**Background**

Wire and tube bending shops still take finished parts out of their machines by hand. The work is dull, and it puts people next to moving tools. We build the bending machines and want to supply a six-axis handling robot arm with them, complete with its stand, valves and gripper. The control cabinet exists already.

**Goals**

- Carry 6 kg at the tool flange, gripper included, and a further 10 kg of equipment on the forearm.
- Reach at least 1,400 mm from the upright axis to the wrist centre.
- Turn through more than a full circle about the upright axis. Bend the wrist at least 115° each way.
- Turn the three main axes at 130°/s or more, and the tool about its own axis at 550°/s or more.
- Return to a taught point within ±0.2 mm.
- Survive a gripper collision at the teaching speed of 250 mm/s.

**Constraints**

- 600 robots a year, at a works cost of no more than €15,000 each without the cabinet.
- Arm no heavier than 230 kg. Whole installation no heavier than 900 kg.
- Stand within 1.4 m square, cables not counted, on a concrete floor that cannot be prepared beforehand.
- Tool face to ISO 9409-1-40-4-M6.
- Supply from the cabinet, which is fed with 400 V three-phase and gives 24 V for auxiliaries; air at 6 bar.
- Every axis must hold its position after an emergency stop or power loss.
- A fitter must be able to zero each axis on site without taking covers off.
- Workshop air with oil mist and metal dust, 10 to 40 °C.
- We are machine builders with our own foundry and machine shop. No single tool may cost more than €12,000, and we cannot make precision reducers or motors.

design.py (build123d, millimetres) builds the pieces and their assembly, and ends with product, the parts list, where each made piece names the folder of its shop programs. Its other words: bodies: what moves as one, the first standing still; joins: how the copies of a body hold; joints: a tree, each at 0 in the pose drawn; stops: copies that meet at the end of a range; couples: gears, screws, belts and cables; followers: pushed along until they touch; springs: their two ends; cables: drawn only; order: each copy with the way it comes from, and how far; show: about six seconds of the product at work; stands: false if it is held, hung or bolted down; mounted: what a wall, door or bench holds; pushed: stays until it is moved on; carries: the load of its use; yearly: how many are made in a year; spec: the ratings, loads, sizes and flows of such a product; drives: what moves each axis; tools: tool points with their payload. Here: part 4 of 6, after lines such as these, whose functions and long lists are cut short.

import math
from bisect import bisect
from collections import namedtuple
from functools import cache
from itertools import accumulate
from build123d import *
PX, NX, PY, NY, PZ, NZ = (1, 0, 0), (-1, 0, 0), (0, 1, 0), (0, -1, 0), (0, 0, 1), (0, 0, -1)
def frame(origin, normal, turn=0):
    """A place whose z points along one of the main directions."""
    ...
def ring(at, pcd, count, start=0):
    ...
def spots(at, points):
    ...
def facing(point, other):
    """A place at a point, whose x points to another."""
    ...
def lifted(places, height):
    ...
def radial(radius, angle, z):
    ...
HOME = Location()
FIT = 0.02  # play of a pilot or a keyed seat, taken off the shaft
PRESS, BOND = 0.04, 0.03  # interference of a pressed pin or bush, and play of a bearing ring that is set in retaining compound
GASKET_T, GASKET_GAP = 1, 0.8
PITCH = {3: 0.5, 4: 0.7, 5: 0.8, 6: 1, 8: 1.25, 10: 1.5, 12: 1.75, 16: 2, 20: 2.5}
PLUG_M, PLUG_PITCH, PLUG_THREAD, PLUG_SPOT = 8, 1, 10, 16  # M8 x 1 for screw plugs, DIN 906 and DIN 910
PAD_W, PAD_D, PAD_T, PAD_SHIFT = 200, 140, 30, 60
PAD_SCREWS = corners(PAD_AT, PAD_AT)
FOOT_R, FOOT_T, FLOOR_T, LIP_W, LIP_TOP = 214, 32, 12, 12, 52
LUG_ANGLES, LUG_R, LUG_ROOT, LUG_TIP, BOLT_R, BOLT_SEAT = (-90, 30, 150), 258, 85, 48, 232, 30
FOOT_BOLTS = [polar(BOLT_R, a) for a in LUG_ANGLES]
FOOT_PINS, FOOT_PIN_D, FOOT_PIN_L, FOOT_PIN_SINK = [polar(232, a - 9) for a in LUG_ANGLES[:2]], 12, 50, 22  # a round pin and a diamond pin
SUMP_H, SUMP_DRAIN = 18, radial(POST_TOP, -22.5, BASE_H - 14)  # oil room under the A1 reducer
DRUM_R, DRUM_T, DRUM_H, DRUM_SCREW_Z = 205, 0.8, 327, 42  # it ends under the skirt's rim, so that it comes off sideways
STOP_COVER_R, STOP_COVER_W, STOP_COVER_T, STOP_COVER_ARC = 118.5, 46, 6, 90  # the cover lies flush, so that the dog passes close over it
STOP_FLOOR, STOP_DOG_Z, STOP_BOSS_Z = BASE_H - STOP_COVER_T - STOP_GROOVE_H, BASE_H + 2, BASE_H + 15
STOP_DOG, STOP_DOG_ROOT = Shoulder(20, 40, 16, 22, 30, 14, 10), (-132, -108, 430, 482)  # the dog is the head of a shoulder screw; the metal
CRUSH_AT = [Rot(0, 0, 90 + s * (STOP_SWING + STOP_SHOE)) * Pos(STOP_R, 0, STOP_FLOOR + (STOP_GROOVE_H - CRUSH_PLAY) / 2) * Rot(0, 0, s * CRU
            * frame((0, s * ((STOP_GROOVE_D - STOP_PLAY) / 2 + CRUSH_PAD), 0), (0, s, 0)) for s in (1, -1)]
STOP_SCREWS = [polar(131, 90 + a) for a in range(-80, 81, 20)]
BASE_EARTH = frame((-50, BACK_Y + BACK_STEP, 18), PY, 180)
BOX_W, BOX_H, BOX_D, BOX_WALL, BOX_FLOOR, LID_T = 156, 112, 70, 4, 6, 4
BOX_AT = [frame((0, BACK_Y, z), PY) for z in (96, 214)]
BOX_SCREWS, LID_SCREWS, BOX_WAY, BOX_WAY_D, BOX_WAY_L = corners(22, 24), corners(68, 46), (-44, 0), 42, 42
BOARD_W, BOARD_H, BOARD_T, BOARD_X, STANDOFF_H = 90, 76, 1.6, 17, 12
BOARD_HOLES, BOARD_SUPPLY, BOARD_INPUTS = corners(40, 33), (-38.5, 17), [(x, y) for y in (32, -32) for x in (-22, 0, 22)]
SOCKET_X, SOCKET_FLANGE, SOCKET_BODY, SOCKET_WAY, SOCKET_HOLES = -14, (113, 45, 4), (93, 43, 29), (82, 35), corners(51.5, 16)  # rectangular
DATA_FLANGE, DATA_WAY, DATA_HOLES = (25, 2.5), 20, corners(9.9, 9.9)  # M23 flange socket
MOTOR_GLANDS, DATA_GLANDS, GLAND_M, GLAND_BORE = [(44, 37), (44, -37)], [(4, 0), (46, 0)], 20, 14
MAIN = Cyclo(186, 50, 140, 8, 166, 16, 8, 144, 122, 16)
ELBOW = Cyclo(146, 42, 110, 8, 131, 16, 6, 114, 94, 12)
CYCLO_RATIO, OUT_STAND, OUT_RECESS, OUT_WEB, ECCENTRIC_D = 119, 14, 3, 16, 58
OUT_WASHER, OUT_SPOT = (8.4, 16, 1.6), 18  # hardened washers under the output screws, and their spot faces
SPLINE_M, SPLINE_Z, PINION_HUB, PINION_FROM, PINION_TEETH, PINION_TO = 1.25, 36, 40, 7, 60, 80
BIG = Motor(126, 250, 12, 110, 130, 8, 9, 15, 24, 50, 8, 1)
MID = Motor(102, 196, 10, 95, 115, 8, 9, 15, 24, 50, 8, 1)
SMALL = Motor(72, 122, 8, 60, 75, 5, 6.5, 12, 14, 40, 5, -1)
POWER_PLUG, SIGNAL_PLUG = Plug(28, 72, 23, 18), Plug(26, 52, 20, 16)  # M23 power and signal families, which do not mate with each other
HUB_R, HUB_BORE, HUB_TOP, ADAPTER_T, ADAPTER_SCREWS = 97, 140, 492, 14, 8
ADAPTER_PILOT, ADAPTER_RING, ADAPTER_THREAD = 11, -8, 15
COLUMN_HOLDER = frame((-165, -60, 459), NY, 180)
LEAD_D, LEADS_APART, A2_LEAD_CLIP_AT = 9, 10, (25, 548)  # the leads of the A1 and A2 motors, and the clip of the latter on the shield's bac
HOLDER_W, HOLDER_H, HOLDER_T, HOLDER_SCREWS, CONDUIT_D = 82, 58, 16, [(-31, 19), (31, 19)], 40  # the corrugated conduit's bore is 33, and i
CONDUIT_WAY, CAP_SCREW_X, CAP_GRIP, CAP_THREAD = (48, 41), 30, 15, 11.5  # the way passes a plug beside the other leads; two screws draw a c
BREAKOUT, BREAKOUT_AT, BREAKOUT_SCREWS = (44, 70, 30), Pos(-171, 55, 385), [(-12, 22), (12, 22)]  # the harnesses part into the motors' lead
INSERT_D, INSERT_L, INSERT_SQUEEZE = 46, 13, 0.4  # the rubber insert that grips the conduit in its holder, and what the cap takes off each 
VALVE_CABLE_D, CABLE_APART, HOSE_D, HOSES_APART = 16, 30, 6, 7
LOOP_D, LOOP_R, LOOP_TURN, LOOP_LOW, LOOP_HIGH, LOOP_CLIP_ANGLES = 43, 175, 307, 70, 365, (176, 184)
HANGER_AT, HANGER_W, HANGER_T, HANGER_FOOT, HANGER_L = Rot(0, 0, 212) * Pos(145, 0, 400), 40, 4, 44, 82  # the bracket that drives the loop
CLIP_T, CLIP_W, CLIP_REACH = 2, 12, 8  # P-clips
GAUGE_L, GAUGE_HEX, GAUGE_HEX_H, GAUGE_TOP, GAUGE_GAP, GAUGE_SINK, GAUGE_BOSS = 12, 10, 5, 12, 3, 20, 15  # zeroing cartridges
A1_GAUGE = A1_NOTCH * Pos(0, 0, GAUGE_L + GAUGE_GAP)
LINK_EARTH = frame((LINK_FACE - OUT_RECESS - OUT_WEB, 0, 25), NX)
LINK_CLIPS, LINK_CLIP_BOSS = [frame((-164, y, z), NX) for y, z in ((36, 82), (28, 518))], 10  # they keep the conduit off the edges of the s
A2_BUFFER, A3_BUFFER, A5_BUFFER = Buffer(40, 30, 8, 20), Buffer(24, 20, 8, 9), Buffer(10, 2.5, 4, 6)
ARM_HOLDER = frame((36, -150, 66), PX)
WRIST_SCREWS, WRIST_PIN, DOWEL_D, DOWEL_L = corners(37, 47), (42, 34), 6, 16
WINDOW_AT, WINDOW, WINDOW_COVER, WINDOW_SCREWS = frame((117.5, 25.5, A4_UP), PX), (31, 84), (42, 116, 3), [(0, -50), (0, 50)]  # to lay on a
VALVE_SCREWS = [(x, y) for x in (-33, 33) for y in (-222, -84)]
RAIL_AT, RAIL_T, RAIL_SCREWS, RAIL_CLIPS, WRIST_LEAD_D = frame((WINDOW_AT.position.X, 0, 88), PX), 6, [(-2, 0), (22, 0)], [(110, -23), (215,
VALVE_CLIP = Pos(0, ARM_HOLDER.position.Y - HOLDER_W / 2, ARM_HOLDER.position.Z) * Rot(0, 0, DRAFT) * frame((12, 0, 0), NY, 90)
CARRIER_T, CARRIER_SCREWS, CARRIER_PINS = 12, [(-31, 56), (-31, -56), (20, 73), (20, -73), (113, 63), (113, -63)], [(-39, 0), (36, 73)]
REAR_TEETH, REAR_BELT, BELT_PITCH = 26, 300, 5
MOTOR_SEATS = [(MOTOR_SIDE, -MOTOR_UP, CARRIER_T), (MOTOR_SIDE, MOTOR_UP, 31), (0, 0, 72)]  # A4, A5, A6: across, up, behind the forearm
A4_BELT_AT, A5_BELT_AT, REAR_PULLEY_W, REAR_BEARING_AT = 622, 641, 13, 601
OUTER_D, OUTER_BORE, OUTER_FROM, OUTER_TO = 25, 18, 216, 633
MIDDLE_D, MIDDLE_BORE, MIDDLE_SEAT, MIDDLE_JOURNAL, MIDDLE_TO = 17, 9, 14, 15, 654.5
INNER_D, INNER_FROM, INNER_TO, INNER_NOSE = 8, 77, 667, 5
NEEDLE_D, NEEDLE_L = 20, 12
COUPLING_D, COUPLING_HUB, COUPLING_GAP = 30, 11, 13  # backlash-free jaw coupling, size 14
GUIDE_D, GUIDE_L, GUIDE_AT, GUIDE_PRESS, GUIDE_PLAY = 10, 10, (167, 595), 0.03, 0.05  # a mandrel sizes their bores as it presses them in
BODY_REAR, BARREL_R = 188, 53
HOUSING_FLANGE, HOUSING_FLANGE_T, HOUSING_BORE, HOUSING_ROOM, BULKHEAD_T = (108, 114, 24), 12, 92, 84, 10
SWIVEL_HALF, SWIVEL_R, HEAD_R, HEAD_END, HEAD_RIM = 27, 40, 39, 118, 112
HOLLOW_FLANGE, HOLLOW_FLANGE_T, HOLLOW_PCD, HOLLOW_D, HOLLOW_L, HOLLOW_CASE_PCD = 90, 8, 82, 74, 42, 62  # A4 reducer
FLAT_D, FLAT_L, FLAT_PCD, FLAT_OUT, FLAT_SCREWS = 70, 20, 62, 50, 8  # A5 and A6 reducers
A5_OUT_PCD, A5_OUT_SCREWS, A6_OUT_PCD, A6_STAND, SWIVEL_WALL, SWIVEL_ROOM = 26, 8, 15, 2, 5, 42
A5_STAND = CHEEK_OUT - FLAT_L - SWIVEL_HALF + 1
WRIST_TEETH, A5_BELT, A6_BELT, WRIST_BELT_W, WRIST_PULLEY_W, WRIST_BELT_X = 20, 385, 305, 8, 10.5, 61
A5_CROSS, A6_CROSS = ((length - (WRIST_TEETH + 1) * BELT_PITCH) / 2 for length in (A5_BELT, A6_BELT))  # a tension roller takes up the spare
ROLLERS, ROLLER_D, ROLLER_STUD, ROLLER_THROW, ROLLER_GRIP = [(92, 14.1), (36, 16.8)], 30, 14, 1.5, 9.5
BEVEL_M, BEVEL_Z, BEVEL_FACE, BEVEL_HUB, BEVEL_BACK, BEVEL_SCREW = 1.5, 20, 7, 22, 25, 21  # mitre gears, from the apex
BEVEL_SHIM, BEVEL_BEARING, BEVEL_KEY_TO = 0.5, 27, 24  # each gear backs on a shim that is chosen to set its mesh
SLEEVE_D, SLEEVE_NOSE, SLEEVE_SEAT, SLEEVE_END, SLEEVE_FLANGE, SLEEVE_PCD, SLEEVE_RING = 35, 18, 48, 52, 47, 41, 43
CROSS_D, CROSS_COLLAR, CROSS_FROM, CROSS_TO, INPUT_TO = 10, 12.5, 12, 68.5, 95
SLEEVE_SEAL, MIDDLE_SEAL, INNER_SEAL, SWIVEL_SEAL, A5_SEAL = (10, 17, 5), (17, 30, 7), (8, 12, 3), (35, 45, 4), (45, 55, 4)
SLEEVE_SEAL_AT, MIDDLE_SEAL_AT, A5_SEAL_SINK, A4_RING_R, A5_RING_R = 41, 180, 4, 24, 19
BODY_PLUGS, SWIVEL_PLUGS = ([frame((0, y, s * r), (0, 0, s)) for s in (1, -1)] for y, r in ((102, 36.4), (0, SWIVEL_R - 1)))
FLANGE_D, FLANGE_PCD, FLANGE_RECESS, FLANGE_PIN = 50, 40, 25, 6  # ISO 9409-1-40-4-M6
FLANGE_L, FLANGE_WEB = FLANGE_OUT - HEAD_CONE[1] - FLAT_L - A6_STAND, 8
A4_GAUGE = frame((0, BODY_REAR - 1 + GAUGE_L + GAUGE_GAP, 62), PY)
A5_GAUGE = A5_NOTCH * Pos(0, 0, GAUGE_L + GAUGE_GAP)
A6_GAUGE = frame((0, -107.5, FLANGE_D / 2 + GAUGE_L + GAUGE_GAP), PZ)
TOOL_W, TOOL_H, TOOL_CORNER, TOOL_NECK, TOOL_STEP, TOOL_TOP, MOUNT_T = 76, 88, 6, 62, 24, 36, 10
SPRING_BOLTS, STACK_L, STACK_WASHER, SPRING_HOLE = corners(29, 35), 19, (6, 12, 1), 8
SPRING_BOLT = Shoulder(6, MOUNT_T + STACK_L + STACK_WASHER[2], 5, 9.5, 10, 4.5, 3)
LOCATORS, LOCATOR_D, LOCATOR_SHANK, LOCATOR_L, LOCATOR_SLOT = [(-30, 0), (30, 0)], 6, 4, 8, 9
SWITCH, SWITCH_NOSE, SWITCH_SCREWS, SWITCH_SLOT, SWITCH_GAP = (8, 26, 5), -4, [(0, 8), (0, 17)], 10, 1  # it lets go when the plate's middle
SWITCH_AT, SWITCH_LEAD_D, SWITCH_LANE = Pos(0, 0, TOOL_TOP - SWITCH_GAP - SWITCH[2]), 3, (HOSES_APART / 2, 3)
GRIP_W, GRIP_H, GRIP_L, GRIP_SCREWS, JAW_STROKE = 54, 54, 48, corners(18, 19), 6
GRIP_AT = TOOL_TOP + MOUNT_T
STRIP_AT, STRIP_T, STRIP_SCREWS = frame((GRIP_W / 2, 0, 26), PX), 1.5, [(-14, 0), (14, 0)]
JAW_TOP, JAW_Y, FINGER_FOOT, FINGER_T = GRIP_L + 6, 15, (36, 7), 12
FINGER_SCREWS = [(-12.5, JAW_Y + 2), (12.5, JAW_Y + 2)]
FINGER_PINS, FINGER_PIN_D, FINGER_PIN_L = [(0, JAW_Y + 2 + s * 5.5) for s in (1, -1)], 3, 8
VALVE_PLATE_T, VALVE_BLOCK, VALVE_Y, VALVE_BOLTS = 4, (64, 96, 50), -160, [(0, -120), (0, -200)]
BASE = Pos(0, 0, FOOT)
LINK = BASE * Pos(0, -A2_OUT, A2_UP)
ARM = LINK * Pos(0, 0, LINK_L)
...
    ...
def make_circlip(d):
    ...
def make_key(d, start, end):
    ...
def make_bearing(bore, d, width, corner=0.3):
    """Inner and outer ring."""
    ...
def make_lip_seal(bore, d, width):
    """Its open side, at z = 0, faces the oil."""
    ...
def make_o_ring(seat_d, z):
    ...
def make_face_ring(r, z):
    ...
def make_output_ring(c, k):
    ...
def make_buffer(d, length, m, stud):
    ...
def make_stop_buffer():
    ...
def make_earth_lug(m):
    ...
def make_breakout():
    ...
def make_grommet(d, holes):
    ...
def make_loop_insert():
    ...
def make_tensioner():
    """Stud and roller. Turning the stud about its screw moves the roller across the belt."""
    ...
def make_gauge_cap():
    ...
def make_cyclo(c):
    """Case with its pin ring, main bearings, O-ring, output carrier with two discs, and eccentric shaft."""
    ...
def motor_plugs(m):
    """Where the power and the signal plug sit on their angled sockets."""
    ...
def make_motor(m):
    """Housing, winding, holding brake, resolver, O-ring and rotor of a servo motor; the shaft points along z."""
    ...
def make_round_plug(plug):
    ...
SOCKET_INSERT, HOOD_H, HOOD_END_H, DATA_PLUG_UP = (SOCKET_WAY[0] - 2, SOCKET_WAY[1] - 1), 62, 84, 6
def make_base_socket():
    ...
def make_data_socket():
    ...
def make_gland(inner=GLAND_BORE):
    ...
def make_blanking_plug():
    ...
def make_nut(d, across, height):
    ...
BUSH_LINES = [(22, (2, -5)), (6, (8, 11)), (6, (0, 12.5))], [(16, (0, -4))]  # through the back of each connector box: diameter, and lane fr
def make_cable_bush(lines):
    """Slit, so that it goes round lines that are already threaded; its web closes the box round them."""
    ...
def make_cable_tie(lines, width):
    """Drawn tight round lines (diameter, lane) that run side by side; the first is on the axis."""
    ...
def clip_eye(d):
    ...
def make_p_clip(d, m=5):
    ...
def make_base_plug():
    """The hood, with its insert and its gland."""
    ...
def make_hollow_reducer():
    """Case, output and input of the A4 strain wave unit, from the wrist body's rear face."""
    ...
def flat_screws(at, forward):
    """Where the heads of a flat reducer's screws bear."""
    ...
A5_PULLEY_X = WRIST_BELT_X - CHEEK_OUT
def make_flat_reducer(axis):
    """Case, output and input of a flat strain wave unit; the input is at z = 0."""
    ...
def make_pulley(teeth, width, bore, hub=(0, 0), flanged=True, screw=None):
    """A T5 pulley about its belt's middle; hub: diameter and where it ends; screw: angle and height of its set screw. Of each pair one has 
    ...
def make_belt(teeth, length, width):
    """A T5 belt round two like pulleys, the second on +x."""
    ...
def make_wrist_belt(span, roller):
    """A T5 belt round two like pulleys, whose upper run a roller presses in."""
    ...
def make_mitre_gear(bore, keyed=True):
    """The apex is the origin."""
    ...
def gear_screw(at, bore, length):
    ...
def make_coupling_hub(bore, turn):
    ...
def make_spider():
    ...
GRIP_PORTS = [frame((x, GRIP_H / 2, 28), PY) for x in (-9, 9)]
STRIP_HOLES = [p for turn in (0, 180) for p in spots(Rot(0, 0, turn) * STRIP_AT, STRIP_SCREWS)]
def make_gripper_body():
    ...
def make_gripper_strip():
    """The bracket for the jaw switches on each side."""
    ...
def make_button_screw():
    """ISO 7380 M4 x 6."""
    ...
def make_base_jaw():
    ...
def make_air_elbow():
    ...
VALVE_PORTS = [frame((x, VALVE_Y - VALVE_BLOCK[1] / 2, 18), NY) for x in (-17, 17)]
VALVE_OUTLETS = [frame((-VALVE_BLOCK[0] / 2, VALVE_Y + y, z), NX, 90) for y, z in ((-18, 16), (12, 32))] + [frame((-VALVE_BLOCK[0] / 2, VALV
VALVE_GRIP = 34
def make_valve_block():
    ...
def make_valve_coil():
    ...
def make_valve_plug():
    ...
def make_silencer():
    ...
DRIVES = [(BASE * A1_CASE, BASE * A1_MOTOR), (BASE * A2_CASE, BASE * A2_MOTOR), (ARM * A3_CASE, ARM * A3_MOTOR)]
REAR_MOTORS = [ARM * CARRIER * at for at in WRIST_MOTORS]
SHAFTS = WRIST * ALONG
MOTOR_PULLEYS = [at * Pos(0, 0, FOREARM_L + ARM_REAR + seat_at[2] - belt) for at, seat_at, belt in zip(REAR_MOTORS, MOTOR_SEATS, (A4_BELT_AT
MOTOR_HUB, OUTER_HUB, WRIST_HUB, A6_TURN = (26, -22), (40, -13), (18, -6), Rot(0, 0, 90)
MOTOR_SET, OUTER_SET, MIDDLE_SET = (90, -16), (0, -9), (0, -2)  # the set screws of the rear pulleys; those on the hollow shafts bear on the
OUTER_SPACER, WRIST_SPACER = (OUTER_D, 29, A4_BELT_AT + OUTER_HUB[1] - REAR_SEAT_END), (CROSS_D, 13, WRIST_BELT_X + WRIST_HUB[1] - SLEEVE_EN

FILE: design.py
OUTER_PULLEY, MIDDLE_PULLEY = SHAFTS * Pos(0, 0, A4_BELT_AT), SHAFTS * Pos(0, 0, A5_BELT_AT)
INNER = SHAFTS * A6_TURN
PINION_SCREW_L = 45
REAR_BELTS = [SHAFTS * Pos(0, 0, belt) * Rot(0, 0, -math.degrees(math.atan2(z, x))) for (x, z, _), belt in zip(MOTOR_SEATS, (A4_BELT_AT, A5_BELT_AT))]
COVERS = [WRIST * at for at in CHEEKS]
HOLDERS, EARTHS = [BASE * COLUMN_HOLDER, ARM * ARM_HOLDER], [BASE * BASE_EARTH, LINK * LINK_EARTH]
GAUGES = [BASE * A1_GAUGE, BASE * A2_GAUGE, ARM * A3_GAUGE, WRIST * A4_GAUGE * Pos(0, 0, 1), WRIST * A5_GAUGE, WRIST * A6_GAUGE]
GRIPPER, VALVES = TOOL * Pos(0, 0, GRIP_AT), ARM * ARM_TOP * Pos(0, 0, VALVE_PLATE_T)
JAWS = [GRIPPER, GRIPPER * Rot(0, 0, 180)]
BOXES = [BASE * at for at in BOX_AT]
LIDS = lifted(BOXES, BOX_D + LID_T)
POWER_SOCKET, DATA_SOCKET = LIDS[0] * Pos(SOCKET_X, 0), LIDS[1] * Pos(*BOX_WAY)
HOOD_AT, DATA_PLUG_AT = POWER_SOCKET * Pos(0, 0, SOCKET_BODY[2]), DATA_SOCKET * Pos(0, 0, DATA_PLUG_UP)
GLAND_PLACES = spots(LIDS[0], MOTOR_GLANDS) + spots(LIDS[1], DATA_GLANDS)
BOARD = BOXES[1] * Pos(BOARD_X, 0, BOX_FLOOR + STANDOFF_H)
PADS = [Pos(x, y, 0) * Rot(0, 0, 0 if x < 0 else 180) * (HOME if x * y > 0 else Pos(0, 0, PAD_T) * FLIP) for x, y in PAD_SCREWS]
HANGER = BASE * HANGER_AT
LOOP_CLIPS = [BASE * at for at in CLIP_SCREWS] + [HANGER * at for at in HANGER_CLIPS]
LOOP_EYES = [at * clip_eye(LOOP_D) * FLIP for at in LOOP_CLIPS]
RAIL = ARM * RAIL_AT
RAIL_CLIP_PLACES = [at * Rot(0, 0, 90) for at in spots(RAIL * Pos(0, 0, RAIL_T), RAIL_CLIPS)]
LINE_CLIPS = [VALVES * Pos(x, y) * Rot(0, 0, 0 if x < 0 else 180) for x, y in VALVE_SCREWS[1::2]]
GROMMETS = [BASE * at * Rot(0, 0, turn) for at, turn in zip(LEAD_SEATS, (90, 0, 0))]
A5_INPUT = WRIST * frame((0, 0, 0), PX)
BELT_SHAFTS = [WRIST * CROSSES[0], WRIST * CROSSES[1], WRIST * CROSSES[2]]
GEAR_SHAFTS = [*BELT_SHAFTS, WRIST * SLEEVES[3]]
MIDDLE_GEAR, INNER_GEAR = SHAFTS * Pos(0, 0, A5_CROSS) * Rot(0, 0, -90), INNER * Pos(0, 0, A6_CROSS)
SPIDER = INNER * Pos(0, 0, INNER_TO)
COUPLING, SHAFT_HUB = SPIDER * Pos(0, 0, COUPLING_GAP + COUPLING_HUB) * FLIP, SPIDER * Pos(0, 0, -COUPLING_HUB)
ALL_MOTORS = list(zip([motor for _, motor in DRIVES] + REAR_MOTORS, (BIG, BIG, MID, SMALL, SMALL, SMALL)))
OUTPUT_SEATS = [p for (at, _), c in zip(DRIVES, (MAIN, MAIN, ELBOW)) for p in lifted(output_screws(at, c), OUT_WEB)]
TIES = [Pos(*at) * Rot(0, 0, swing) * Rot(0, lean, turn) for at, swing, lean, turn in (((-199, -307, 1326), 25, -30, -90), ((-160, -446, 1467), -20, 80, -70))]
TIES += [Pos(-168, -172, 574) * Rot(55, 0, 0) * Rot(0, 0, 165)]
HOSE_TIES = [Pos(*at) * Rot(0, lean, 0) * Rot(0, 0, turn) for at, lean, turn in (((-58, -664, 1525), 172, -90), ((-12, -675, 1375), 162, -90), ((4, -668, 1235), 180, -90), ((-14, -735, 1345), 3, 90), ((-20, -735, 1220), 0, 90))]


def on(link, places, height=0):
    return [link * p for p in lifted(places, height)]


if __name__ == "__main__":
    main_case, main_rear, main_front, main_o_ring, main_output, main_eccentric = make_cyclo(MAIN)
    elbow_case, elbow_rear, elbow_front, elbow_o_ring, elbow_output, elbow_eccentric = make_cyclo(ELBOW)
    big, mid, small = make_motor(BIG), make_motor(MID), make_motor(SMALL)
    a4, a5, a6 = make_hollow_reducer(), make_flat_reducer(5), make_flat_reducer(6)
    cases, motors = [c for c, _ in DRIVES], [m for _, m in DRIVES]
    pad, box, standoff, power_plug, signal_plug = make_pad(), make_connector_box(), make_standoff(), make_round_plug(POWER_PLUG), make_round_plug(SIGNAL_PLUG)
    pinion, holder, cover, sleeve, cross_shaft, finger = make_pinion(), make_conduit_holder(), make_wrist_cover(), make_gear_sleeve(), make_cross_shaft(), make_finger()
    cartridge, gauge_pin, gauge_cap, gauge_spring, gauge_bush = make_gauge_cartridge(), make_gauge_pin(), make_gauge_cap(), revolved(tube(*GAUGE_SPRING[:2], 0, GAUGE_SPRING[2])), make_ring(GAUGE_PIN_D, GAUGE_BORE - BOND, GAUGE_BUSH_L, 0.1)
    a2_buffer, a3_buffer, a5_buffer, stop_buffer, stop_sleeve = make_buffer(*A2_BUFFER), make_buffer(*A3_BUFFER), make_buffer(*A5_BUFFER), make_stop_buffer(), make_stop_sleeve()
    oil_plug, taper_plug, foot_bolt, dowel, output_washer = make_oil_plug(), make_set_screw(8, PLUG_M), make_foot_bolt(), make_ring(0, DOWEL_D, DOWEL_L), make_ring(*OUT_WASHER)
    sleeve_seal, sleeve_ring, gear_shim, guide_bush = make_lip_seal(*SLEEVE_SEAL), make_o_ring(SLEEVE_D, SLEEVE_RING), make_ring(CROSS_D, 16, BEVEL_SHIM), make_ring(INNER_D - FIT + GUIDE_PLAY, GUIDE_D + GUIDE_PRESS, GUIDE_L)
    inner_key, wrist_spacer, switch_screw = make_key(INNER_D, *INNER_KEYS[0]), make_ring(*WRIST_SPACER, 0.2), make_sunk_screw(3, 10, 2)
    spring_bolt, stack_washer, locator, finger_pin = make_shoulder_screw(SPRING_BOLT), make_ring(*STACK_WASHER), make_locator(), make_ring(0, FINGER_PIN_D, FINGER_PIN_L)
    foot_washer, diamond_dowel, pinion_washer = make_ring(21, 37, 3), make_diamond_pin(DOWEL_D, DOWEL_L, DOWEL_L / 2), make_ring(9, 32, 3)
    rear_bearing, middle_bearing, nose_bearing = make_bearing(OUTER_D, REAR_BEARING, REAR_BEARING_L), make_bearing(*MIDDLE_BEARING), make_bearing(*NOSE_BEARING, 0.6)
    sleeve_bearing, swivel_bearing = make_bearing(*SLEEVE_BEARING), make_bearing(*SWIVEL_BEARING)
    motor_pulley = make_pulley(REAR_TEETH, REAR_PULLEY_W, SMALL.shaft, MOTOR_HUB, False, MOTOR_SET)
    wrist_pulley, short_set_screw = make_pulley(WRIST_TEETH, WRIST_PULLEY_W, CROSS_D, WRIST_HUB), make_set_screw(4)
    rear_belt, set_screw, gear = make_belt(REAR_TEETH, REAR_BELT, 10), make_set_screw(6), make_mitre_gear(CROSS_D)

    outer_key, cross_key, outer_clip, cross_clip = make_key(OUTER_D, *OUTER_KEYS[0]), make_key(CROSS_D, *CROSS_KEY), make_circlip(OUTER_D), make_circlip(CROSS_D)
    stack, jaw, strip, elbow, silencer = make_ring(6.2, 12.5, STACK_L), make_base_jaw(), make_gripper_strip(), make_air_elbow(), make_silencer()
    gland, gland_nut, button_screw, pad_screw = make_gland(), make_nut(GLAND_M, 24, 4), make_button_screw(), make_sunk_screw(12, 70, 8)
    stop_screw, grommet, insert = make_sunk_screw(6, 20, 4), make_grommet(LEAD_D, [(s * LEADS_APART / 2, 0) for s in (1, -1)]), make_ring(CONDUIT_D - 2 * INSERT_SQUEEZE, INSERT_D + 2 * INSERT_SQUEEZE, INSERT_L)
    (roller_stud, roller), face_ring, rim_ring = make_tensioner(), make_output_ring(MAIN, 0), make_output_ring(MAIN, 1)
    loop_clip, conduit_clip, rail_clip, line_clip = make_p_clip(LOOP_D), make_p_clip(CONDUIT_D), make_p_clip(3 * WRIST_LEAD_D), make_p_clip(HOSE_D, 6)
    loop_insert, holder_cap, motor_washer, seam_nut = make_loop_insert(), make_holder_cap(), make_ring(5.3, 10, 1), make_nut(4, 7, 3.2)
    box_gasket, cover_gasket = make_box_gasket(), make_cover_gasket()
    tie = make_cable_tie([(CONDUIT_D, (0, 0)), (VALVE_CABLE_D, (CABLE_APART, 0))], 4.8)
    hose_tie = make_cable_tie([(HOSE_D, (0, 0)), (HOSE_D, (HOSES_APART, 0)), (SWITCH_LEAD_D, SWITCH_LANE)], 2.5)
    assembly = Compound(children=[
        Pos(0, 0, PAD_T) * make_floor_plate(),  # Floor plate-1
        *[at * pad for at in PADS],  # Pad
        *[at * pad_screw for at in spots(BASE, PAD_SCREWS)],  # Pad screw
        BASE * make_base(),  # Base-1
        *[at * foot_washer for at in spots(BASE * Pos(0, 0, BOLT_SEAT), FOOT_BOLTS)],  # Foot washer
        *[at * foot_bolt for at in spots(BASE * Pos(0, 0, BOLT_SEAT + 3), FOOT_BOLTS)],  # Foot bolt
        BASE * Pos(*FOOT_PINS[0], -FOOT_PIN_SINK) * make_ring(0, FOOT_PIN_D, FOOT_PIN_L),  # Foot pin-1
        BASE * Pos(0, 0, -FOOT_PIN_SINK) * facing(*FOOT_PINS[::-1]) * make_diamond_pin(FOOT_PIN_D, FOOT_PIN_L, FOOT_PIN_SINK),  # Foot diamond pin-1
        *[at * loop_clip for at in LOOP_CLIPS],  # Loop clip
        *[at * loop_insert for at in LOOP_EYES[::2]],  # Loop insert
        *[at * make_screw(5, 12) for at in lifted(LOOP_CLIPS[:2], CLIP_T)],  # Post clip screw
        *[at * make_screw(5, 6) for at in lifted(LOOP_CLIPS[2:], CLIP_T)],  # Bracket clip screw
        BASE * A2_LEAD_CLIP * make_p_clip(2 * LEAD_D),  # Lead clip-1
        *[at * conduit_clip for at in on(LINK, LINK_CLIPS)],  # Conduit clip
        *[at * rail_clip for at in RAIL_CLIP_PLACES],  # Rail clip
        ARM * VALVE_CLIP * make_p_clip(VALVE_CABLE_D),  # Valve conduit clip-1
        *[at * make_screw(5, 10) for at in lifted([BASE * A2_LEAD_CLIP, *on(LINK, LINK_CLIPS), *RAIL_CLIP_PLACES, ARM * VALVE_CLIP], CLIP_T)],  # Clip screw
        *[at * line_clip for at in LINE_CLIPS],  # Line clip
        RAIL * make_lead_rail(),  # Lead rail-1
        *[at * make_screw(5, 16) for at in lifted(spots(RAIL, RAIL_SCREWS), RAIL_T)],  # Rail screw
        BASE * Pos(0, 0, FOOT_T) * make_drum_cover(),  # Drum cover-1
        *[at * make_screw(5, 12) for at in on(BASE, DRUM_SCREWS)],  # Drum screw
        *[at * make_screw(4, 8) for at in on(BASE, SEAM_SCREWS)],  # Seam screw
        *[at * FLIP * seam_nut for at in on(BASE, SEAM_SCREWS, -2 * DRUM_T)],  # Seam nut
        BASE * Pos(0, 0, STOP_FLOOR) * make_trailing_stop(),  # Trailing stop-1
        *[at * stop_sleeve for at in on(BASE, CRUSH_AT)],  # Stop sleeve
        *[at * stop_buffer for at in on(BASE, CRUSH_AT)],  # Stop buffer
        BASE * A1_CASE * Pos(0, 0, -STOP_COVER_T) * make_stop_cover(),  # Stop cover-1
        *[at * stop_screw for at in on(BASE, spots(A1_CASE, STOP_SCREWS))],  # Stop screw
        BASE * STOP_DOG_AT * make_shoulder_screw(STOP_DOG),  # Stop dog-1
        BASE * SUMP_DRAIN * taper_plug,  # Drain plug-1
        EARTHS[0] * make_earth_lug(8),  # Base earth lug-1
        EARTHS[0] * Pos(0, 0, 1) * make_ring(8.4, 15, 0.8),  # Base earth washer-1
        EARTHS[0] * Pos(0, 0, 1.8) * make_screw(8, 16),  # Base earth screw-1
        EARTHS[1] * make_earth_lug(5),  # Link earth lug-1
        EARTHS[1] * Pos(0, 0, 1) * make_ring(5.3, 10, 0.6),  # Link earth washer-1
        EARTHS[1] * Pos(0, 0, 1.6) * make_screw(5, 8),  # Link earth screw-1
        *[at * box for at in BOXES],  # Connector box
        *[p * make_screw(6, 25) for at in BOXES for p in spots(at * Pos(0, 0, BOX_FLOOR), BOX_SCREWS)],  # Box screw
        BOXES[0] * Pos(*BOX_WAY, BOX_FLOOR) * make_cable_bush(BUSH_LINES[0]),  # Cable bush-1
        BOXES[1] * Pos(*BOX_WAY, BOX_FLOOR) * make_cable_bush(BUSH_LINES[1]),  # Resolver bush-1
        *[at * Pos(0, 0, BOX_RIM) * box_gasket for at in BOXES],  # Box gasket
        BOXES[0] * Pos(0, 0, BOX_D) * make_motor_lid(),  # Motor lid-1
        BOXES[1] * Pos(0, 0, BOX_D) * make_box_lid(),  # Box lid-1
        *[p * make_screw(4, 10) for at in LIDS for p in spots(at, LID_SCREWS)],  # Lid screw
        POWER_SOCKET * make_base_socket(),  # Base socket-1
        *[at * make_screw(4, 10) for at in lifted(spots(POWER_SOCKET, SOCKET_HOLES), SOCKET_FLANGE[2])],  # Socket screw
        HOOD_AT * make_base_plug(),  # Base plug-1
        DATA_SOCKET * make_data_socket(),  # Data socket-1
        *[at * make_screw(3, 8) for at in lifted(spots(DATA_SOCKET, DATA_HOLES), DATA_FLANGE[1])],  # Data socket screw
        DATA_PLUG_AT * signal_plug,  # Data plug-1
        *[at * gland for at in GLAND_PLACES[1::2]],  # Gland
        GLAND_PLACES[0] * make_gland(6),  # Air union-1
        GLAND_PLACES[2] * make_blanking_plug(),  # Blanking plug-1
        *[at * Pos(0, 0, -LID_T - 4) * gland_nut for at in GLAND_PLACES],  # Gland nut
        *[at * standoff for at in lifted(spots(BOARD, BOARD_HOLES), -STANDOFF_H)],  # Standoff
        BOARD * make_resolver_board(),  # Resolver board-1
        *[at * make_screw(3, 6) for at in lifted(spots(BOARD, BOARD_HOLES), BOARD_T)],  # Board screw
        BASE * make_column(),  # Column-1
        BASE * Pos(0, 0, HUB_TOP) * make_motor_adapter(),  # Motor adapter-1
        BASE * Pos(0, 0, HUB_TOP) * make_o_ring(HUB_BORE, ADAPTER_RING),  # Adapter O-ring-1
        *[at * grommet for at in GROMMETS[:2]],  # Grommet
        GROMMETS[2] * make_grommet(VALVE_CABLE_D, [(0, 0)]),  # Conduit grommet-1
        BASE * BREAKOUT_AT * make_breakout(),  # Harness breakout-1
        *[at * make_screw(5, 40) for at in on(BASE, BREAKOUT_SEATS, BREAKOUT[2])],  # Breakout screw
        HANGER * make_harness_bracket(),  # Harness bracket-1
        *[at * make_screw(6, 14) for at in on(BASE, HANGER_HOLES, HANGER_T)],  # Bracket screw
        *[at * make_screw(8, 30) for at in ring(BASE * Pos(0, 0, HUB_TOP + ADAPTER_T), MAIN.pcd, ADAPTER_SCREWS, 22.5)],  # Adapter screw
        LINK * make_link_arm(),  # Link arm-1
        ARM * make_forearm(),  # Forearm-1
        *[at * main_case for at in cases[:2]],  # Main reducer case
        *[at * main_rear for at in cases[:2]],  # Main reducer rear bearing
        *[at * main_front for at in cases[:2]],  # Main reducer front bearing
        *[at * main_o_ring for at in cases[:2]],  # Main reducer O-ring
        *[at * main_output for at in cases[:2]],  # Main reducer output
        *[at * face_ring for at in cases[:2]],  # Main reducer face ring
        *[at * rim_ring for at in cases[:2]],  # Main reducer rim ring
        *[at * main_eccentric for at in cases[:2]],  # Main reducer eccentric
        cases[2] * elbow_case,  # Elbow reducer case-1
        cases[2] * elbow_rear,  # Elbow reducer rear bearing-1
        cases[2] * elbow_front,  # Elbow reducer front bearing-1
        cases[2] * elbow_o_ring,  # Elbow reducer O-ring-1
        cases[2] * elbow_output,  # Elbow reducer output-1
        cases[2] * make_output_ring(ELBOW, 0),  # Elbow reducer face ring-1
        cases[2] * elbow_eccentric,  # Elbow reducer eccentric-1
        *[p * make_screw(8, 70) for at in cases[:2] for p in lifted(case_screws(at, MAIN), MAIN.length)],  # Main case screw
        *[p * make_screw(6, 55) for p in lifted(case_screws(cases[2], ELBOW), ELBOW.length)],  # Elbow case screw
        *[at * output_washer for at in OUTPUT_SEATS],  # Output washer
        *[at * make_screw(8, 30) for at in lifted(OUTPUT_SEATS, OUT_WASHER[2])],  # Output screw
        *[at * big[0] for at in motors[:2]],  # Main motor housing
        *[at * big[1] for at in motors[:2]],  # Main motor winding
        *[at * big[2] for at in motors[:2]],  # Main motor brake
        *[at * big[3] for at in motors[:2]],  # Main motor resolver
        *[at * big[4] for at in motors[:2]],  # Main motor O-ring
        *[at * big[5] for at in motors[:2]],  # Main motor rotor
        motors[2] * mid[0],  # Elbow motor housing-1
        motors[2] * mid[1],  # Elbow motor winding-1
        motors[2] * mid[2],  # Elbow motor brake-1
        motors[2] * mid[3],  # Elbow motor resolver-1
        motors[2] * mid[4],  # Elbow motor O-ring-1
        motors[2] * mid[5],  # Elbow motor rotor-1
        *[at * small[0] for at in REAR_MOTORS],  # Wrist motor housing
        *[at * small[1] for at in REAR_MOTORS],  # Wrist motor winding
        *[at * small[2] for at in REAR_MOTORS],  # Wrist motor brake
        *[at * small[3] for at in REAR_MOTORS],  # Wrist motor resolver
        *[at * small[5] for at in REAR_MOTORS],  # Wrist motor rotor
        *[p * make_screw(8, 25) for at, m in zip(motors, (BIG, BIG, MID)) for p in lifted(motor_screws(at, m), m.flange)],  # Motor screw
        *[p * motor_washer for at in REAR_MOTORS for p in lifted(motor_screws(at, SMALL), SMALL.flange)],  # Wrist motor washer
        *[p * make_screw(5, 18) for at in REAR_MOTORS for p in lifted(motor_screws(at, SMALL), SMALL.flange + 1)],  # Wrist motor screw
        *[at * motor_plugs(m)[0] * power_plug for at, m in ALL_MOTORS],  # Motor plug
        *[at * motor_plugs(m)[1] * signal_plug for at, m in ALL_MOTORS],  # Resolver plug
        *[at * pinion for at in motors],  # Pinion
        *[at * Pos(0, 0, PINION_TO) * pinion_washer for at in motors],  # Pinion washer
        *[at * Pos(0, 0, PINION_TO + 3) * make_screw(8, PINION_SCREW_L) for at in motors],  # Pinion screw
        *[at * oil_plug for at in on(BASE, COLUMN_PLUGS) + on(ARM, ARM_PLUGS)],  # Oil plug
        *[at * a2_buffer for at in on(LINK, A2_BUFFERS)],  # A2 buffer
        *[at * a3_buffer for at in on(ARM, A3_BUFFERS)],  # Buffer
        *[at * a5_buffer for at in on(WRIST, A5_BUFFERS)],  # A5 buffer
        *[at * cartridge for at in GAUGES],  # Gauge cartridge
        *[at * gauge_pin for at in GAUGES],  # Gauge pin
        *[at * gauge_spring for at in lifted(GAUGES, GAUGE_FLOOR)],  # Gauge spring
        *[at * gauge_bush for at in lifted(GAUGES, GAUGE_TOP - GAUGE_BUSH_L)],  # Gauge bush
        *[at * gauge_cap for at in GAUGES],  # Gauge cap
        *[at * holder for at in HOLDERS],  # Conduit holder
        *[at * insert for at in HOLDERS],  # Conduit insert
        *[p * make_screw(6, 25) for at in HOLDERS for p in lifted(spots(at, HOLDER_SCREWS), HOLDER_T)],  # Holder screw
        *[at * holder_cap for at in HOLDERS],  # Holder cap
        *[p * make_screw(5, 25) for at in HOLDERS for p in on(at, CAP_SCREWS, CAP_GRIP)],  # Holder cap screw
        ARM * CARRIER * make_motor_carrier(),  # Motor carrier-1
        *[at * make_screw(5, 16) for at in on(ARM, spots(ARM_TAIL, CARRIER_SCREWS), CARRIER_T - 6)],  # Carrier screw
        *[at * dowel for at in on(ARM, spots(ARM_TAIL, CARRIER_PINS[:1]) + spots(ARM_NOSE, [WRIST_PIN]), -DOWEL_L / 2)],  # Forearm pin
        ARM * ARM_TAIL * Pos(0, 0, -DOWEL_L / 2) * facing(*CARRIER_PINS[::-1]) * diamond_dowel,  # Carrier pin-1
        ARM * WINDOW_AT * make_belt_gasket(),  # Belt gasket-1
        ARM * WINDOW_AT * Pos(0, 0, GASKET_GAP) * make_belt_cover(),  # Belt cover-1
        *[at * make_screw(4, 10) for at in on(ARM, spots(WINDOW_AT, WINDOW_SCREWS), GASKET_GAP + WINDOW_COVER[2])],  # Belt cover screw
        *[at * motor_pulley for at in MOTOR_PULLEYS],  # Motor pulley
        *[at * radial(SMALL.shaft / 2 + 6, *MOTOR_SET) * set_screw for at in MOTOR_PULLEYS],  # Set screw
        COUPLING * radial(SMALL.shaft / 2 + 6, 90, COUPLING_HUB / 2) * set_screw,  # Set screw-3
        *[gear_screw(at, CROSS_D, 6) * set_screw for at in GEAR_SHAFTS],  # Set screw
        gear_screw(INNER_GEAR, INNER_D, 6) * set_screw,  # Set screw-8
        SHAFT_HUB * radial(INNER_D / 2 + 6, 90, COUPLING_HUB / 2) * set_screw,  # Set screw-9
        MIDDLE_PULLEY * radial(key_top(MIDDLE_SEAT) + 6, *MIDDLE_SET) * set_screw,  # Set screw-10
        gear_screw(MIDDLE_GEAR, 2 * GEAR_FLAT, 4) * short_set_screw,  # Short set screw-1
        OUTER_PULLEY * radial(key_top(OUTER_D) + 4, *OUTER_SET) * short_set_screw,  # Short set screw-2
        COUPLING * make_coupling_hub(SMALL.shaft, 90),  # Coupling-1
        SPIDER * make_spider(),  # Coupling spider-1
        SHAFT_HUB * make_coupling_hub(INNER_D, 0),  # Coupling hub-1
        *[at * rear_belt for at in REAR_BELTS],  # Rear belt
        SHAFTS * make_outer_shaft(),  # Outer shaft-1
        SHAFTS * make_middle_shaft(),  # Middle shaft-1
        INNER * make_inner_shaft(),  # Inner shaft-1
        *[SHAFTS * Pos(0, 0, key[0] - OUTER_KEYS[0][0]) * outer_key for key in OUTER_KEYS],  # Outer key
        SHAFTS * make_key(MIDDLE_SEAT, *MIDDLE_KEY),  # Middle key-1
        *[INNER * Pos(0, 0, key[0] - INNER_KEYS[0][0]) * inner_key for key in INNER_KEYS],  # Inner key
        *[at * cross_key for at in BELT_SHAFTS + lifted(GEAR_SHAFTS[3:], INPUT_KEY[0] - CROSS_KEY[0]) + lifted(GEAR_SHAFTS, GEAR_KEY[0] - CROSS_KEY[0])],  # Cross key
        *[SHAFTS * Pos(0, 0, z) * outer_clip for z in OUTER_CLIPS],  # Outer circlip
        SHAFTS * Pos(0, 0, MIDDLE_CLIPS[0]) * make_circlip(MIDDLE_D),  # Bearing circlip-1
        SHAFTS * Pos(0, 0, MIDDLE_CLIPS[1]) * make_circlip(MIDDLE_SEAT),  # Middle circlip-1
        SHAFTS * Pos(0, 0, INNER_CLIP) * make_circlip(INNER_D),  # Inner circlip-1
        *[at * Pos(0, 0, z) * cross_clip for at, z in zip(GEAR_SHAFTS + [A5_INPUT], [CROSS_CLIP] * 3 + [SLEEVE_END, CROSS_CLIP])],  # Cross circlip
        SHAFTS * Pos(0, 0, REAR_SEAT_END) * make_ring(*OUTER_SPACER),  # Outer spacer-1
        OUTER_PULLEY * make_pulley(REAR_TEETH, REAR_PULLEY_W, OUTER_D, OUTER_HUB, screw=OUTER_SET),  # Outer pulley-1
        MIDDLE_PULLEY * make_pulley(REAR_TEETH, REAR_PULLEY_W, MIDDLE_SEAT, screw=MIDDLE_SET),  # Middle pulley-1
        SHAFTS * Pos(0, 0, REAR_BEARING_AT) * rear_bearing[0],  # Rear bearing inner-1
        SHAFTS * Pos(0, 0, REAR_BEARING_AT) * rear_bearing[1],  # Rear bearing outer-1
        SHAFTS * Pos(0, 0, OUTER_TO - NEEDLE_L) * make_ring(MIDDLE_JOURNAL, NEEDLE_D, NEEDLE_L),  # Needle bearing-1
        *[SHAFTS * Pos(0, 0, z) * guide_bush for z in GUIDE_AT],  # Guide bush
        SHAFTS * Pos(0, 0, INNER_SEAL_AT) * make_lip_seal(*INNER_SEAL),  # Inner seal-1
        SHAFTS * Pos(0, 0, MIDDLE_SEAL_AT) * make_lip_seal(*MIDDLE_SEAL),  # Middle seal-1
        SHAFTS * Pos(0, 0, MIDDLE_STEPS[0]) * middle_bearing[0],  # Middle bearing inner-1
        SHAFTS * Pos(0, 0, MIDDLE_STEPS[0]) * middle_bearing[1],  # Middle bearing outer-1
        SHAFTS * Pos(0, 0, INNER_FROM) * nose_bearing[0],  # Nose bearing inner-1
        SHAFTS * Pos(0, 0, INNER_FROM) * nose_bearing[1],  # Nose bearing outer-1
        SHAFTS * make_wrist_housing(),  # Wrist housing-1
        *[at * make_screw(6, 25) for at in on(ARM, spots(ARM_NOSE, WRIST_SCREWS), HOUSING_FLANGE_T + 1)],  # Wrist screw
        SHAFTS * Pos(0, 0, BODY_REAR + 1 + A4_SEAL[2]) * FLIP * make_lip_seal(*A4_SEAL),  # A4 seal-1
        WRIST * A4_UNIT * a4[0],  # A4 reducer case-1
        WRIST * A4_UNIT * a4[1],  # A4 reducer output-1
        WRIST * A4_UNIT * a4[2],  # A4 reducer input-1
        WRIST * A4_UNIT * make_face_ring(A4_RING_R, 0.8),  # A4 reducer face ring-1
        *[at * make_screw(4, 16) for at in ring(SHAFTS * Pos(0, 0, BULKHEAD + BULKHEAD_T), HOLLOW_CASE_PCD, 8, 22.5)],  # A4 case screw
        *[at * make_screw(3, 14) for at in ring(WRIST * A4_UNIT * Pos(0, 0, HOLLOW_FLANGE_T), HOLLOW_PCD, 12, 15)],  # A4 output screw

        WRIST * make_wrist_body(),  # Wrist body-1
        *[at * taper_plug for at in on(WRIST, BODY_PLUGS + SWIVEL_PLUGS)],  # Wrist plug
        *[at * cover_gasket for at in COVERS],  # Cover gasket
        *[at * cover for at in COVERS],  # Wrist cover
        *[at * make_screw(4, 20) for s in (1, -1) for at in on(WRIST, cover_screws(s), COVER_GRIP)],  # Cover screw
        *[WRIST * at * sleeve for at in SLEEVES],  # Gear sleeve
        *[WRIST * at * sleeve_ring for at in SLEEVES],  # Sleeve O-ring
        *[at * sleeve_seal for at in on(WRIST, SLEEVES, SLEEVE_SEAL_AT)],  # Sleeve seal
        *[p * make_screw(3, 10) for at in SLEEVES for p in on(WRIST, sleeve_screws(at), SLEEVE_END - SLEEVE_SEAT)],  # Sleeve screw
        *[WRIST * at * Pos(0, 0, z) * sleeve_bearing[0] for at in SLEEVES for z in (BEVEL_BEARING, SLEEVE_END - SLEEVE_BEARING[2])],  # Sleeve bearing inner
        *[WRIST * at * Pos(0, 0, z) * sleeve_bearing[1] for at in SLEEVES for z in (BEVEL_BEARING, SLEEVE_END - SLEEVE_BEARING[2])],  # Sleeve bearing outer
        *[at * cross_shaft for at in BELT_SHAFTS],  # Cross shaft
        GEAR_SHAFTS[3] * make_input_shaft(),  # Input shaft-1
        *[at * gear for at in GEAR_SHAFTS],  # Mitre gear
        *[at * gear_shim for at in lifted(GEAR_SHAFTS, BEVEL_BACK)],  # Gear shim
        MIDDLE_GEAR * make_mitre_gear(MIDDLE_SEAT, False),  # Middle gear-1
        MIDDLE_GEAR * Pos(0, 0, BEVEL_BACK) * make_ring(MIDDLE_SEAT, 20, BEVEL_BEARING - BEVEL_BACK),  # Middle shim-1
        INNER_GEAR * make_mitre_gear(INNER_D),  # Inner gear-1
        INNER_GEAR * Pos(0, 0, BEVEL_BACK) * make_ring(INNER_D, 14, BEVEL_SHIM),  # Inner shim-1
        *[at * wrist_spacer for at in lifted(BELT_SHAFTS, SLEEVE_END)],  # Wrist spacer
        *[at * wrist_pulley for at in lifted(BELT_SHAFTS[:2], WRIST_BELT_X)],  # Wrist pulley
        BELT_SHAFTS[2] * Pos(0, 0, WRIST_BELT_X) * make_pulley(WRIST_TEETH, WRIST_PULLEY_W, CROSS_D, WRIST_HUB, False),  # A6 pulley-1
        A5_INPUT * Pos(0, 0, WRIST_BELT_X) * make_pulley(WRIST_TEETH, WRIST_PULLEY_W, CROSS_D, (WRIST_HUB[0], -A5_PULLEY_X), False),  # A5 pulley-1
        WRIST * frame((WRIST_BELT_X, 0, 0), PX) * make_wrist_belt(A5_CROSS, ROLLERS[0]),  # A5 belt-1
        WRIST * frame((-WRIST_BELT_X, 0, 0), NX) * make_wrist_belt(A6_CROSS, ROLLERS[1]),  # A6 belt-1
        *[at * roller_stud for at in on(WRIST, ROLLER_PLACES)],  # Tensioner stud
        *[at * roller for at in on(WRIST, ROLLER_PLACES)],  # Tensioner roller
        *[at * make_screw(4, 16) for at in on(WRIST, ROLLER_SCREWS, ROLLER_GRIP)],  # Tensioner screw
        WRIST * A5_UNIT * a5[0],  # A5 reducer case-1
        WRIST * A5_UNIT * a5[1],  # A5 reducer output-1
        WRIST * A5_UNIT * a5[2],  # A5 reducer input-1
        WRIST * A5_UNIT * make_face_ring(A5_RING_R, FLAT_L + A5_STAND - 0.8),  # A5 reducer face ring-1
        WRIST * A5_UNIT * Pos(0, 0, FLAT_L + A5_SEAL_SINK - A5_SEAL[2]) * make_lip_seal(*A5_SEAL),  # A5 seal-1
        *[at * make_screw(3, 22) for at in on(WRIST, flat_screws(A5_UNIT, False) + flat_screws(A6_UNIT, True))],  # Flat case screw
        *[at * make_screw(4, 12) for at in ring(WRIST * frame((SWIVEL_HALF - 1 - SWIVEL_WALL, 0, 0), NX), A5_OUT_PCD, A5_OUT_SCREWS)],  # A5 output screw
        WRIST * make_swivel_housing(),  # Swivel housing-1
        WRIST * SLEEVES[2] * Pos(0, 0, SLEEVE_NOSE) * swivel_bearing[0],  # Swivel bearing inner-1
        WRIST * SLEEVES[2] * Pos(0, 0, SLEEVE_NOSE) * swivel_bearing[1],  # Swivel bearing outer-1
        WRIST * SLEEVES[2] * Pos(0, 0, SWIVEL_HALF - SWIVEL_SEAL[2]) * make_lip_seal(*SWIVEL_SEAL),  # Swivel seal-1
        WRIST * A6_UNIT * a6[0],  # A6 reducer case-1
        WRIST * A6_UNIT * a6[1],  # A6 reducer output-1
        WRIST * A6_UNIT * a6[2],  # A6 reducer input-1
        WRIST * frame((0, A6_SEAL[2] - HEAD_END, 0), NY) * make_lip_seal(*A6_SEAL),  # A6 seal-1
        TOOL * Pos(0, 0, -FLANGE_L) * make_tool_flange(),  # Tool flange-1
        *[at * make_screw(5, 14) for at in ring(TOOL * Pos(0, 0, FLANGE_WEB - FLANGE_L), A6_OUT_PCD, 4)],  # Flange screw
        TOOL * Pos(0, 0, -7) * facing(FLANGE_PIN_AT[0], (0, 0)) * diamond_dowel,  # Flange pin-1
        TOOL * make_shim(),  # Shim-1
        TOOL * make_tool_adapter(),  # Tool adapter-1
        *[at * make_screw(6, 30) for at in ring(TOOL * Pos(0, 0, TOOL_GRIP), FLANGE_PCD, 4, 45)],  # Tool screw
        TOOL * Pos(0, 0, TOOL_TOP) * make_gripper_plate(),  # Gripper plate-1
        *[at * stack for at in spots(GRIPPER, SPRING_BOLTS)],  # Spring stack
        *[at * stack_washer for at in lifted(spots(GRIPPER, SPRING_BOLTS), STACK_L)],  # Spring washer
        *[at * spring_bolt for at in lifted(spots(TOOL, SPRING_BOLTS), TOOL_TOP + SPRING_BOLT.length)],  # Spring bolt
        *[at * locator for at in lifted(spots(TOOL, LOCATORS), TOOL_TOP)],  # Locating pin
        TOOL * SWITCH_AT * make_trip_switch(),  # Trip switch-1
        *[at * switch_screw for at in lifted(spots(TOOL * SWITCH_AT, SWITCH_SCREWS), SWITCH[2])],  # Switch screw
        *[at * make_screw(5, 12) for at in spots(TOOL * Pos(0, 0, TOOL_TOP + 5.5) * FLIP, GRIP_SCREWS)],  # Gripper screw
        GRIPPER * make_gripper_body(),  # Gripper body-1
        *[at * STRIP_AT * strip for at in JAWS],  # Gripper strip
        *[at * button_screw for at in on(GRIPPER, STRIP_HOLES, STRIP_T)],  # Strip screw
        *[at * jaw for at in JAWS],  # Base jaw
        *[at * Pos(0, 0, JAW_TOP) * finger for at in JAWS],  # Finger
        *[p * finger_pin for at in JAWS for p in spots(at * Pos(0, 0, JAW_TOP - FINGER_PIN_L / 2), FINGER_PINS)],  # Finger pin
        *[p * make_screw(4, 12) for at in JAWS for p in spots(at * Pos(0, 0, JAW_TOP + FINGER_FOOT[1]), FINGER_SCREWS)],  # Finger screw
        *[at * elbow for at in on(GRIPPER, GRIP_PORTS) + on(VALVES, VALVE_OUTLETS)],  # Air elbow
        ARM * ARM_TOP * make_valve_plate(),  # Valve plate-1
        *[at * make_screw(6, 16) for at in spots(VALVES, VALVE_SCREWS[::2]) + lifted(LINE_CLIPS, CLIP_T)],  # Valve plate screw
        VALVES * make_valve_block(),  # Valve block-1
        VALVES * Pos(VALVE_BLOCK[0] / 2 + 11, VALVE_Y - 30, 26) * make_valve_coil(),  # Valve coil-1
        VALVES * Pos(-18, VALVE_Y + 35, VALVE_BLOCK[2]) * make_valve_plug(),  # Valve plug-1
        *[at * make_screw(4, 40) for at in lifted(spots(VALVES, VALVE_BOLTS), VALVE_GRIP)],  # Valve screw
        *[VALVES * at * silencer for at in VALVE_PORTS],  # Silencer
        *[at * tie for at in TIES],  # Cable tie
        *[at * hose_tie for at in HOSE_TIES],  # Hose tie
    ])


# The product

ORANGE, BLACK, STEEL, BRIGHT, ALLOY = "#ea6f2a paint", "black paint", "blackened steel", "bright steel", "aluminium"
PAINTED = ORANGE  # screws that stand in the paint shop with their link


def made(name, material, finish, **more):
    return {name: {"folder": name.lower().replace(" ", "_"), "material": material, "finish": finish, **more}}


def bought(name, material=None, finish=None, grams=None, threads=None, **more):
    return {k: v for k, v in {"bought": name, "material": material, "finish": finish, "grams": grams, "threads": threads, **more}.items() if v}


def threads(places, d, depth, male=False, pitch=None):
    return [{"male": male, "d": d, "pitch": pitch or PITCH[d], "from": list(p.position), "to": list((p * Pos(0, 0, -depth)).position)} for p in places]


def motor_pieces(name, m, rating, grams):
    label = f"AC servo motor {m.square} square, 400 V, {rating}, with shaft seal, resolver, thermistor and 24 V holding brake"
    shares = {"housing": ("aluminium", "#202226 paint", 0.34), "winding": ("copper", "copper", 0.28), "brake": ("steel", STEEL, 0.1), "resolver": ("steel", "grey steel", 0.04), "rotor": ("alloy steel", BRIGHT, 0.24)}
    parts = {f"{name} {part}": bought(label, material, finish, round(share * grams)) for part, (material, finish, share) in shares.items()}
    parts[f"{name} rotor"]["threads"] = threads([Pos(0, 0, m.shaft_l)], m.m, 2.4 * m.m)
    return parts if m is SMALL else {**parts, f"{name} O-ring": bought(label, "rubber FKM", "black rubber", 2)}


def cyclo_pieces(name, c, rating, grams):
    label = f"cycloidal reducer {c.od}, {CYCLO_RATIO} to 1, {rating} N m, with angular-contact main bearings and output seal"
    return {f"{name} case": bought(label, "alloy steel", ORANGE, round(0.4 * grams)), f"{name} rear bearing": bought(label, "bearing steel", BRIGHT, round(0.02 * grams)),
            f"{name} front bearing": bought(label, "bearing steel", BRIGHT, round(0.02 * grams)),
            **{f"{name} {part}": bought(label, "rubber NBR", "black rubber", 2) for part in ("O-ring", "face ring", "rim ring")[:2 + (c is MAIN)]},
            f"{name} output": bought(label, "alloy steel", "grey steel", round(0.51 * grams), threads(output_screws(HOME, c), 8, 16)), f"{name} eccentric": bought(label, "alloy steel", BRIGHT, round(0.05 * grams))}


def wave_pieces(name, label, grams, case=None, output=None, face_ring=True):
    return {f"{name} case": bought(label, "alloy steel", "grey steel", round(0.52 * grams), case), f"{name} output": bought(label, "alloy steel", BRIGHT, round(0.28 * grams), output),
            f"{name} input": bought(label, "bearing steel", BRIGHT, round(0.2 * grams)), **({f"{name} face ring": bought(label, "rubber NBR", "black rubber", 0.5)} if face_ring else {})}


def seal_piece(size, grams):
    return bought("rotary shaft seal {} x {} x {}".format(*size), "rubber FKM", "black rubber", grams)


def plug_threads():
    return threads([HOME], PLUG_M, 8, True, PLUG_PITCH)


def bearing_pieces(name, label, grams=None):
    return {f"{name} {part}": bought(label, grams and "bearing steel", grams and BRIGHT, grams and grams / 2) for part in ("inner", "outer")}


def keyway_name(bore):
    return f"keyway {KEYS[bore].width} DIN 6885"


def gear_piece(bore, keyed=True):
    return bought(f"mitre gear, module {BEVEL_M}, {BEVEL_Z} teeth, case-hardened, bore {bore}, {keyway_name(bore) if keyed else 'plain'}, with set screw hole", "case-hardened steel", BRIGHT, 56 - 2 * bore,
                  threads([radial(BEVEL_HUB / 2, 90, BEVEL_SCREW)], 4, (BEVEL_HUB - bore) / 2))


def pulley_piece(teeth, bore, grams, flanged=True, **more):
    return bought(f"timing pulley T5, {teeth} teeth, {'two' if flanged else 'no'} flanges, bore {bore}, {keyway_name(bore)}", "aluminium", ALLOY, grams, **more)


def shoulder_piece(s, grams):
    return bought(f"shoulder screw ISO 7379, {s.d} x {s.length}, M{s.m}, 12.9", "alloy steel", STEEL, grams, threads([Pos(0, 0, -s.length)], s.m, s.thread, True))


def diamond_piece(d, length, grams):
    return bought(f"diamond locating pin {d} x {length}, hardened and ground, shank p6", "hardened steel", BRIGHT, grams)


def clip_piece(d, m=5):
    return bought(f"rubber-lined cable clamp, P-clip {d} for an M{m} screw", "steel", "zinc steel", 3 + d / 2)


def belt_piece(length, width):
    return bought(f"timing belt T5, {width} wide, endless, {length} long", "TPU", "#b9b9a4 plastic", round(length * width / 400), flexible=True)


# Screws are grade 12.9. Those on shafts, pulleys, gears, tensioners, reducers, the drum's seam and the gripper, and the stop dog, are set with medium thread locker.
SCREWS = {"Base earth screw": "M8x16", "Link earth screw": "M5x8", "Tensioner screw": "M4x16", "Breakout screw": "M5x40", "Bracket screw": "M6x14", "Belt cover screw": "M4x10",
          "Seam screw": "M4x8", "Post clip screw": "M5x12", "Bracket clip screw": "M5x6", "Rail screw": "M5x16", "Holder cap screw": "M5x25",
          "Drum screw": "M5x12", "Clip screw": "M5x10", "Box screw": "M6x25", "Lid screw": "M4x10", "Socket screw": "M4x10", "Data socket screw": "M3x8", "Board screw": "M3x6", "Adapter screw": "M8x30",
          "Main case screw": "M8x70", "Elbow case screw": "M6x55", "Output screw": "M8x30", "Motor screw": "M8x25", "Wrist motor screw": "M5x18", "Pinion screw": "M8x45", "Holder screw": "M6x25",
          "Carrier screw": "M5x16", "Wrist screw": "M6x25", "A4 case screw": "M4x16", "A4 output screw": "M3x14", "Cover screw": "M4x20", "Sleeve screw": "M3x10", "Flat case screw": "M3x22",
          "A5 output screw": "M4x12", "Flange screw": "M5x14", "Tool screw": "M6x30", "Gripper screw": "M5x12", "Finger screw": "M4x12", "Valve plate screw": "M6x16", "Valve screw": "M4x40"}
SCREW_FINISH = {"Drum screw": STEEL, "Base earth screw": "zinc steel", "Link earth screw": "zinc steel",
                "Main case screw": PAINTED, "Elbow case screw": PAINTED, "Output screw": PAINTED, "Wrist screw": PAINTED, "Cover screw": PAINTED, "Holder screw": PAINTED, "Holder cap screw": PAINTED}
GRIPPER_UNIT = "pneumatic two-jaw parallel gripper, double-acting air cylinder with rack and pinion, 6 bar, 6 mm a jaw, 250 N, with a spring that keeps its grip without air"
VALVE_UNIT = "valve group, 5/2 solenoid valve 24 V 2 W on its manifold, with a junction plug for the coil and one sensor"
CAST = "aluminium A356"  # the castings that carry load are solution-treated and aged to T6 before they are machined
COUPLING_UNIT = "backlash-free jaw coupling size 14, bores 14 and 8 with keyways"

pieces = {
    **made("Floor plate", "mild steel S235", ORANGE), **made("Pad", "mild steel S235", BLACK), **made("Base", "ductile iron", ORANGE), **made("Drum cover", "steel DC01", BLACK, flexible=True),
    **made("Trailing stop", "alloy steel 42CrMo4", STEEL), **made("Stop cover", "structural steel S355", "zinc steel"), **made("Connector box", CAST, BLACK), **made("Box lid", "mild steel S235", BLACK),
    **made("Motor lid", "mild steel S235", BLACK), **made("Stop sleeve", "aluminium 6061-T6", ALLOY), **made("Harness bracket", "mild steel S235", "zinc steel"), **made("Belt cover", "aluminium 5052-H32", ORANGE),
    **made("Gauge pin", "stainless steel 303", BRIGHT), **made("Holder cap", "aluminium 6061-T6", ORANGE), **made("Lead rail", "mild steel S235", BLACK),
    **made("Resolver board", "FR4", "green plastic"), **made("Column", CAST, ORANGE, threads=threads([A1_GAUGE, A2_GAUGE], 6, GAUGE_L)), **made("Motor adapter", "aluminium 6061-T6", ORANGE), **made("Link arm", CAST, ORANGE), **made("Forearm", CAST, ORANGE, threads=threads([A3_GAUGE], 6, GAUGE_L)),
    **made("Pinion", "case-hardening steel 16MnCr5", BRIGHT), **made("Gauge cartridge", "stainless steel 303", BRIGHT, threads=threads([Pos(0, 0, -2)], 6, GAUGE_L - 2, True) + threads([Pos(0, 0, GAUGE_TOP)], 8, GAUGE_TOP - GAUGE_HEX_H - 1, True, 1)), **made("Conduit holder", "aluminium 6061-T6", ORANGE),
    **made("Motor carrier", CAST, ORANGE), **made("Outer shaft", "alloy steel 42CrMo4", BRIGHT), **made("Middle shaft", "alloy steel 42CrMo4", BRIGHT), **made("Inner shaft", "alloy steel 42CrMo4", BRIGHT),
    **made("Cross shaft", "alloy steel 42CrMo4", BRIGHT), **made("Input shaft", "alloy steel 42CrMo4", BRIGHT), **made("Gear sleeve", "steel C45", BRIGHT), **made("Wrist housing", CAST, ORANGE, threads=threads([HOUSING_GAUGE], 6, GAUGE_L)),
    **made("Wrist body", CAST, ORANGE, threads=threads([A5_GAUGE], 6, GAUGE_L)), **made("Wrist cover", CAST, ORANGE), **made("Swivel housing", CAST, ORANGE, threads=threads([A6_GAUGE], 6, 8)), **made("Tool flange", "alloy steel 42CrMo4", STEEL),
    **made("Shim", "mild steel S235", STEEL), **made("Tool adapter", "aluminium 6061-T6", ALLOY), **made("Gripper plate", "aluminium 6061-T6", ALLOY), **made("Finger", "alloy steel 42CrMo4", "grey steel"),
    **made("Box gasket", "rubber NBR", "black rubber"), **made("Cover gasket", "rubber NBR", "black rubber"), **made("Belt gasket", "rubber NBR", "black rubber"), **made("Valve plate", "aluminium 5052-H32", ALLOY),
    **{name: bought("ISO4762 " + size, finish=SCREW_FINISH.get(name)) for name, size in SCREWS.items()},
    "Pad screw": bought("ISO10642 M12x70", finish="zinc steel"), "Foot bolt": bought("ISO4017 M20x60"), "Foot washer": bought("ISO7089 M20"), "Foot pin": bought("ISO2338 12x50"),
    "Foot diamond pin": diamond_piece(FOOT_PIN_D, FOOT_PIN_L, 37), "Carrier pin": diamond_piece(DOWEL_D, DOWEL_L, 3), "Flange pin": diamond_piece(DOWEL_D, DOWEL_L, 3),
    "Stop screw": bought("ISO10642 M6x20"), "Switch screw": bought("ISO10642 M3x10"), "Seam nut": bought("ISO4032 M4"), "Wrist motor washer": bought("ISO7089 M5"), "Output washer": bought("ISO7089 M8", finish=PAINTED), "Forearm pin": bought("ISO2338 6x16"), "Finger pin": bought("ISO2338 3x8"),
    **{name: bought("magnetic taper plug DIN 906 M8 x 1", "steel", "zinc steel", 2.5, plug_threads()) for name in ("Drain plug", "Wrist plug")},
